Laboratories that measure colour and concentration with a spectrophotometer often meet samples too dark to read in the usual 10 mm cell. Diluting them costs time and adds error. They need a reusable, open-topped cuvette that puts half as much liquid in the beam. Users fill it by pipette, read it, pour it out, rinse it and wipe it many times a day. They must be able to tell by touch where to hold it, so that no fingerprint lands in the beam.

The cuvette goes into the holders that laboratories already own. A sprung pocket, with a spacer where needed, takes a cell of the outside size below.

The maker is an optical glass workshop that works in batches. It can spend no more than €2,000 on tooling and five minutes of labour on a cell.

| Need | Target or limit |
|---|---|
| Yearly volume | 20,000 |
| Cost to make | €10 at most |
| Liquid in the beam | 5 mm thick; its error shifts a reading by 0.5% at most |
| Light | 380 to 1000 nm; at least 75% of yellow light passes the empty cell |
| Working fill | 1.5 mL, at least 5 mm below the rim |
| Outside size, set by holder and racks | 12.5 mm wide, 7.5 mm along the beam, 45 mm tall |
| Holder pocket | 12.65 to 13 mm wide; its spring presses 20 mm above the floor, clear of the beam |
| Beam | 8 mm wide, 6 mm tall; centred 8.5, 15 or 20 mm above the pocket's floor |
| Spring or finger force | 5 N on any side |
| Pipette tip | 4 mm across at the mouth |
| Liquids | Water, ethanol, dilute bleach briefly; no leak in 24 hours |
| Temperature | 10 to 60 °C, changed slowly |

# The design

**What half a path demands**

Absorbance follows the thickness of the liquid, so the inside gap is the product's one precise size. An error of 0.5% on 5 mm is 0.025 mm. I aim for 5.00 mm within 0.02 mm, which is 0.4%.

The outside depth is fixed at 7.5 mm. That leaves (7.5 − 5) / 2 = 1.25 mm for each clear wall.

The liquid hardly loads the cell. The loads that count are the holder's spring on a clear wall and a finger pinch on a narrow one, 5 N each. Knocks and sudden cooling come on top and are hard to calculate.

**How to get two flat, parallel faces 5 mm apart**

| Layout | Result |
|---|---|
| Press the cell in one piece | The plunger needs draft. Even 0.25° a face changes the path by 2 × 11.5 × tan 0.25° = 0.10 mm between the lowest and highest beams, four times the limit. The mould also strains the tooling budget. |
| Grind a slot in a block | About 2.2 of 4.2 cm³ of glass goes to waste, and the inner faces must be polished nearly 44 mm down a 5 mm slot. |
| Join five flat plates | Three separate pieces set the path and must match within 0.02 mm. The floor gains two more joints and sharp corners that are harder to rinse. |
| One U between two plates | One piece sets the path, from rim to rim round the floor. The clear faces are polished as open plates. Chosen. |

The U forms both narrow sides and the floor. Its depth is the path, so lapping its two open faces sets the gap and makes the windows parallel in the same operation.

**Which glass, and what holds it together**

Fused silica would pass ultraviolet light, but the brief starts at 380 nm and the €10 limit leaves no room for paying for more. B270 low-iron optical crown, a soda-lime glass, covers 340 to 2500 nm and comes as sheet.

With a refractive index of 1.523, each face reflects (0.523 / 2.523)² = 4.3%. Four faces of the empty cell pass 0.957⁴ = 84%.

Glue loses twice. Two bond lines that each vary by 0.02 mm could shift the path by 0.04 mm, beyond the limit, and the ethanol would touch them at every rinse. I fuse the polished faces directly in a furnace. Nothing is added to the gap, and the sample meets only glass. All three pieces are the same grade, so they shrink alike as they cool.

**How thick the narrow walls can be**

A wall pressed at mid-span, clear of the rim, with the load shared over a strip as tall as the span is wide, sees a bending stress of 1.5 F / t². At 5 N and 1.25 mm that is 1.5 × 5 / 1.25² = 4.8 MPa. It holds for a window across its 10 mm span and for a leg across its 5 mm span. I allow 7 MPa for annealed glass under lasting load.

- At 1.0 mm the stress is 7.5 MPa, which is too much.
- At 2.5 mm the cell is 7.5 mm wide inside. The 8 mm beam clips, and 1.5 mL stands less than 3 mm below the rim.

So the legs and floor are 1.25 mm, and the inside is 10 mm wide. A fill of 1.5 mL reaches 31.4 mm above the base. There is room to rate the cell at 1.75 mL, which stands 8.6 mm under the rim.

**Bends that stay out of the beam**

The U is bent from strip 1.5 mm thick, with 2 mm inside radius and 3.5 mm outside. On the centre line that is 2.75 mm, or 1.8 strip thicknesses. The rounded corners also drain and rinse well.

The inner bends end 3.25 mm above the base. The lowest beam's edge is at 8.5 − 3 = 5.5 mm, so it clears them by 2.25 mm.

Grinding takes 0.25 mm off the legs and floor. The middle of each bend keeps the full 1.5 mm, and the flats run out into the bends.

**Square corners on the windows**

A window could be rounded to follow the bend, but that means shaping 40,000 plates a year and lining each one up with its bend. A plain rectangle has no right or wrong way round before fusing, and its edges can be ground later with everything else. The price is four small tabs that stand past the bends at the foot, about 1.1 mm from bend to corner before the corner is cut. Left there, they would be the likeliest places to chip, and a chipped edge can cut a finger. A 0.3 mm cut, as at the rim, would take only 0.3 / √2 = 0.21 mm of that. So the foot's corners are cut 1.5 mm, which takes 1.5 / √2 = 1.06 mm and stops just short of the bend. What is left of a tab stands at most 0.2 mm past the bend, at the two ends of the cut.

**Edges and grip**

The windows' outer edges have 0.2 mm bevels, and the cell's corners at the rim are cut 0.3 mm. The bevel at the foot leads the cell past the spring. The mouth's four edges are broken 0.2 mm so that a pipette tip doesn't chip them.

On the windows this inner break runs only between the legs, so the seams reach the rim. They are 1.25 mm wide along the legs and narrow to 0.75 mm at the very top, where the body's own edges are broken.

The ground sides are left matt. Fingers can feel them, and they scatter stray light.

**Making 20,000 in batches**

| Piece | Count | Material | Process | What it asks of the shape |
|---|---|---|---|---|
| Body | 1 | B270 soda-lime glass | Strip bent hot over a mandrel, annealed; seam faces lapped and polished | One strip thickness, two equal bends, nothing proud of the seam faces |
| Window | 2 | B270 soda-lime glass | Sawn oversize from sheet, both faces lapped and polished | A plain rectangle, the same front and rear |

The mandrel and a nest for fusing are the main special tools. The bought material is sheet and strip; there are no bought components.

The open U is fragile. A force of 1 N at the rim of a leg ground to 1.25 mm gives 1 × 41.75 / (5 × 1.25² / 6) = 32 MPa at the bend. So only its seam faces are finished while it is open. Sides, base and rim wait until the windows brace the legs.

**Order of assembly**

1. Gauge the body's depth; wash and dry all three pieces.
2. Lay the rear window in the nest, then the body, then the front window under a light weight.
3. Fuse, then anneal.
4. Grind sides, base and rim flush, then cut the foot's corners, in rows of cells.
5. Break the edges and wash.
6. Check path, strain and leaks.

Because the pieces are fused oversize, a small slip in the nest is ground away.

**Check against the brief**

| Target | Verdict |
|---|---|
| 20,000 a year | To be tested in a pilot batch; lapping, fusing and grinding are all batch work |
| €10 | Not costed. Crown glass, one window shape and grinding in rows serve it; glass, furnace time and labour per cell must be added up before release |
| €2,000 tooling, 5 minutes labour | Not costed; there is no mould and no fitting by hand. The mandrel and enough nests are still to be priced, and each step timed in the pilot batch |
| 5 mm path, 0.5% | Nominal 5.00 mm; to be gauged on fused cells |
| 380 to 1000 nm | Met: 340 to 2500 nm |
| 75% of yellow light | Met: 84%, counting reflection |
| 1.5 mL, 5 mm free | Met: 13.6 mm free |
| Outside size | Met: 12.5 × 7.5 × 45 mm |
| Pocket | Met: 0.15 to 0.5 mm total play |
| Beam | Met: 10 mm clear width; with the cell pushed to one side of the widest pocket, 0.75 mm is left beside the beam |
| 5 N | 4.8 MPa by the strip estimate at the spring. At the open rim half the strip is missing and the estimate doubles to 9.6 MPa, over the 7 MPa I allow for lasting load. But a pinch lasts seconds, for which annealed glass bears at least twice as much, 2 × 7 = 14 MPa, so it holds by estimate; a pinch there and a small, hard contact are to be tested |
| 4 mm tip | Met: the mouth is 10 × 5 mm |
| Liquids, no leak | Only glass is wetted; the 24-hour leak test is to be done |
| 10 to 60 °C | To be tested, with slow changes |
| Grip found by touch | To be tested with users |

Weak spots I accept:

- **It tips easily.** The base reaches 3.55 mm from the middle, and the empty cell's centre of mass is about 21.9 mm up, so it falls at atan(3.55 / 21.9) = 9° toward a window. It belongs in a rack.
- **It dislikes shock.** Sudden heat or an ultrasonic bath can crack it, and it must not be autoclaved.
- **Strong alkali and brushes** spoil the polished faces.

design.py (build123d, millimetres) builds the pieces and their assembly, and ends with product, the parts list, where each made piece names the folder of its shop programs. Its other words: bodies: what moves as one, the first standing still; joins: how the copies of a body hold; order: each copy with the way it comes from, and how far; yearly: how many are made in a year; spec: the ratings, loads, sizes and flows of such a product; fills: oil, gas, sand, potting or vacuum in a vessel, not drawn.

FILE: design.py
from build123d import *

WIDTH = 12.5  # standard cuvette width, for a cuvette holder 12.65 to 13 wide
HEIGHT = 45  # standard cell height, for beams 8.5, 15 or 20 above the base
PATH = 5  # the body's lapped depth is the light path
WINDOW = 1.25  # thickness of a window
DEPTH = PATH + 2 * WINDOW  # for a short-path holder or a 5 mm spacer; it tips at 9 degrees, so it is kept in a rack
WALL = 1.25  # legs and floor of the body, as ground
INSIDE = WIDTH - 2 * WALL  # between the legs
STRIP = 1.5
BEND_R = 2  # inside of the two bends
CORNER = 0.3  # chamfer across the rim's ends and the windows' upper corners
FOOT = 1.5  # chamfer across the windows' lower corners; from 1.55 it would reach the body's bends
BEVEL = 0.2  # round each window's outer face
ARRIS = 0.2  # breaks the mouth's four edges, so that a pipette tip doesn't chip them
GRADE = "B270 low-iron optical crown"  # all three pieces, so that they expand alike; 340 to 2500 nm
GLASS = "soda-lime glass"

RATED_ML = 1.75  # stands 8.6 under the rim
GRIP = [WIDTH / 2, 0, HEIGHT - 6]  # finger and thumb pinch the frosted legs near the rim
POUR_GRIP = [WIDTH / 2, 0, HEIGHT / 3]  # low on the legs, well away from the lip that the sample runs over
LIFT = 50  # clear of bench or rack
SEATED = 30  # depth in the instrument's holder
SPRING_AT = 20  # the holder's spring meets the cell this far above its floor
DRAG = 1.5  # N, that spring's friction on the glass
EMPTY, FILLED = 0.05, 0.07  # N, the cell's weight


def make_body():
    """The frosted U: both side walls and the floor, standing on z = 0. Its ground flats run out into the bends."""
    with BuildPart() as body:
        with BuildSketch(Plane.XZ):
            with Locations((0, WALL - STRIP)):
                RectangleRounded(INSIDE + 2 * STRIP, 2 * HEIGHT, BEND_R + STRIP, align=(Align.CENTER, Align.MIN))
            with Locations((0, WALL)):
                RectangleRounded(INSIDE, 2 * HEIGHT, BEND_R, align=(Align.CENTER, Align.MIN), mode=Mode.SUBTRACT)
            Rectangle(WIDTH, HEIGHT, align=(Align.CENTER, Align.MIN), mode=Mode.INTERSECT)
        extrude(amount=PATH / 2, both=True)
        rim = body.edges().filter_by(Axis.Y).group_by(Axis.Z)[-1].sort_by(Axis.X)
        chamfer([rim[0], rim[3]], CORNER)
        chamfer([rim[1], rim[2]], ARRIS)
    return body.part


def make_window():
    """A polished plate, standing on z = 0 with its seam face on y = 0. Its lower corners are cut just short of the body's bends."""
    with BuildPart() as window:
        with BuildSketch(Plane.XZ):
            Rectangle(WIDTH, HEIGHT, align=(Align.CENTER, Align.MIN))
        extrude(amount=WINDOW)
        chamfer(window.edges().filter_by(Axis.Y).group_by(Axis.Z)[0], FOOT)
        chamfer(window.edges().group_by(Axis.Y)[0], BEVEL)
        with BuildSketch(Plane.XZ) as outline:
            Rectangle(WIDTH, HEIGHT, align=(Align.CENTER, Align.MIN))
            chamfer(outline.vertices(), CORNER)  # shows at the rim only; the foot's larger cut is already made
        extrude(amount=WINDOW, mode=Mode.INTERSECT)
        # The mouth's edge is broken between the legs only, so that the seams run up to the rim.
        with BuildSketch(Plane.YZ):
            with Locations((0, HEIGHT)):
                RegularPolygon(ARRIS, 4)
        extrude(amount=INSIDE / 2, both=True, mode=Mode.SUBTRACT)
    return window.part


if __name__ == "__main__":
    body, window = make_body(), make_window()
    assembly = Compound(children=[
        Location((0, 0, 0)) * body,  # Body-1
        Location((0, -PATH / 2, 0)) * window,  # Window-1
        Location((0, PATH / 2, 0), (0, 0, 180)) * window,  # Window-2
    ])

product = {
    "name": "Glass cuvette, 5 mm path, 1.75 mL",
    "yearly": 20000,
    "pieces": {
        "Body": {"folder": "body", "material": GLASS, "finish": "white frosted glass"},
        "Window": {"folder": "window", "material": GLASS, "finish": "clear"},
    },
    "bodies": {"cell": ["Body-1", "Window-1", "Window-2"]},
    # The oversize pieces are stacked in a nest and their polished faces fused in a furnace, so that the sample meets only glass;
    # the cell is then annealed, and its sides, base and rim are ground flush as one
    "joins": [["Window-1", "Body-1", "weld"], ["Window-2", "Body-1", "weld"]],
    "order": [
        {"put": ["Window-2"]},
        {"put": ["Body-1"], "from": [0, -1, 0], "travel": 10},
        {"put": ["Window-1"], "from": [0, -1, 0], "travel": 10},
    ],
    "fills": [{"in": "Body-1", "of": "water", "litres": RATED_ML / 1000}],  # body and both windows hold it
    "spec": {
        "size": [WIDTH, DEPTH, HEIGHT],
        "grams": 5.2,
        "mates": [],  # a short-path cell has the square 10 mm cuvette's width and height, but not its depth
        "wetted": ["Body-1", "Window-1", "Window-2"],
        "meets": ["water", "ethanol", "bleach"],  # bleach only dilute and briefly
        "range_c": [5, 80],  # changed slowly; an estimate
        "acts": [
            {"act": "lift", "mate": "bench", "from": 0, "to": LIFT, "grip": "Body-1", "at": GRIP,
             "by": ["weight"], "curve": [[0, EMPTY], [LIFT, EMPTY]], "source": "worked"},
            # In the next two the cell stays still, and the travel is the tip's or the tissue's
            {"act": "hold while a tip enters and fills it", "mate": "pipette tip", "from": 0, "to": 15, "grip": "Body-1", "at": GRIP,
             "by": ["weight"], "curve": [[0, EMPTY], [15, FILLED]], "source": "worked"},
            {"act": "wipe the windows", "mate": "lens tissue", "from": 0, "to": 35, "grip": "Body-1", "at": GRIP,
             "by": ["tissue drag"], "curve": [[0, 0], [1, 0.6], [3, 0.5], [35, 0.5]], "source": "estimate"},
            {"act": "lower into the holder", "mate": "short-path cell holder", "from": SEATED, "to": 0, "grip": "Body-1", "at": GRIP,
             "by": ["drag of the instrument's clip"], "source": "estimate, within the usual 1 to 3 N",
             "curve": [[SEATED, -FILLED], [SPRING_AT, -FILLED], [SPRING_AT - 1, 1.5 * DRAG], [SPRING_AT - 2, DRAG - FILLED], [0, DRAG - FILLED]]},
            {"act": "draw out of the holder", "mate": "short-path cell holder", "from": 0, "to": SEATED, "grip": "Body-1", "at": GRIP,
             "by": ["drag of the instrument's clip"], "source": "estimate, within the usual 1 to 3 N",
             "curve": [[0, 1.2 * DRAG], [1, DRAG + FILLED], [SPRING_AT - 2, DRAG + FILLED], [SPRING_AT, FILLED], [SEATED, FILLED]]},
            {"act": "pour out over a narrow wall", "mate": "waste beaker", "from": 0, "to": 150, "grip": "Body-1", "at": POUR_GRIP,
             "by": ["weight"], "source": "worked",  # degrees against N mm about the grip; the weight lies above it and tips the cell
             "curve": [[0, 0], [30, -0.21], [60, -0.37], [90, -0.35], [150, -0.17]]},
            {"act": "set down", "mate": "bench", "from": LIFT, "to": 0, "grip": "Body-1", "at": GRIP,
             "by": ["weight"], "curve": [[LIFT, -EMPTY], [0, -EMPTY]], "source": "worked"},
        ],
    },
}
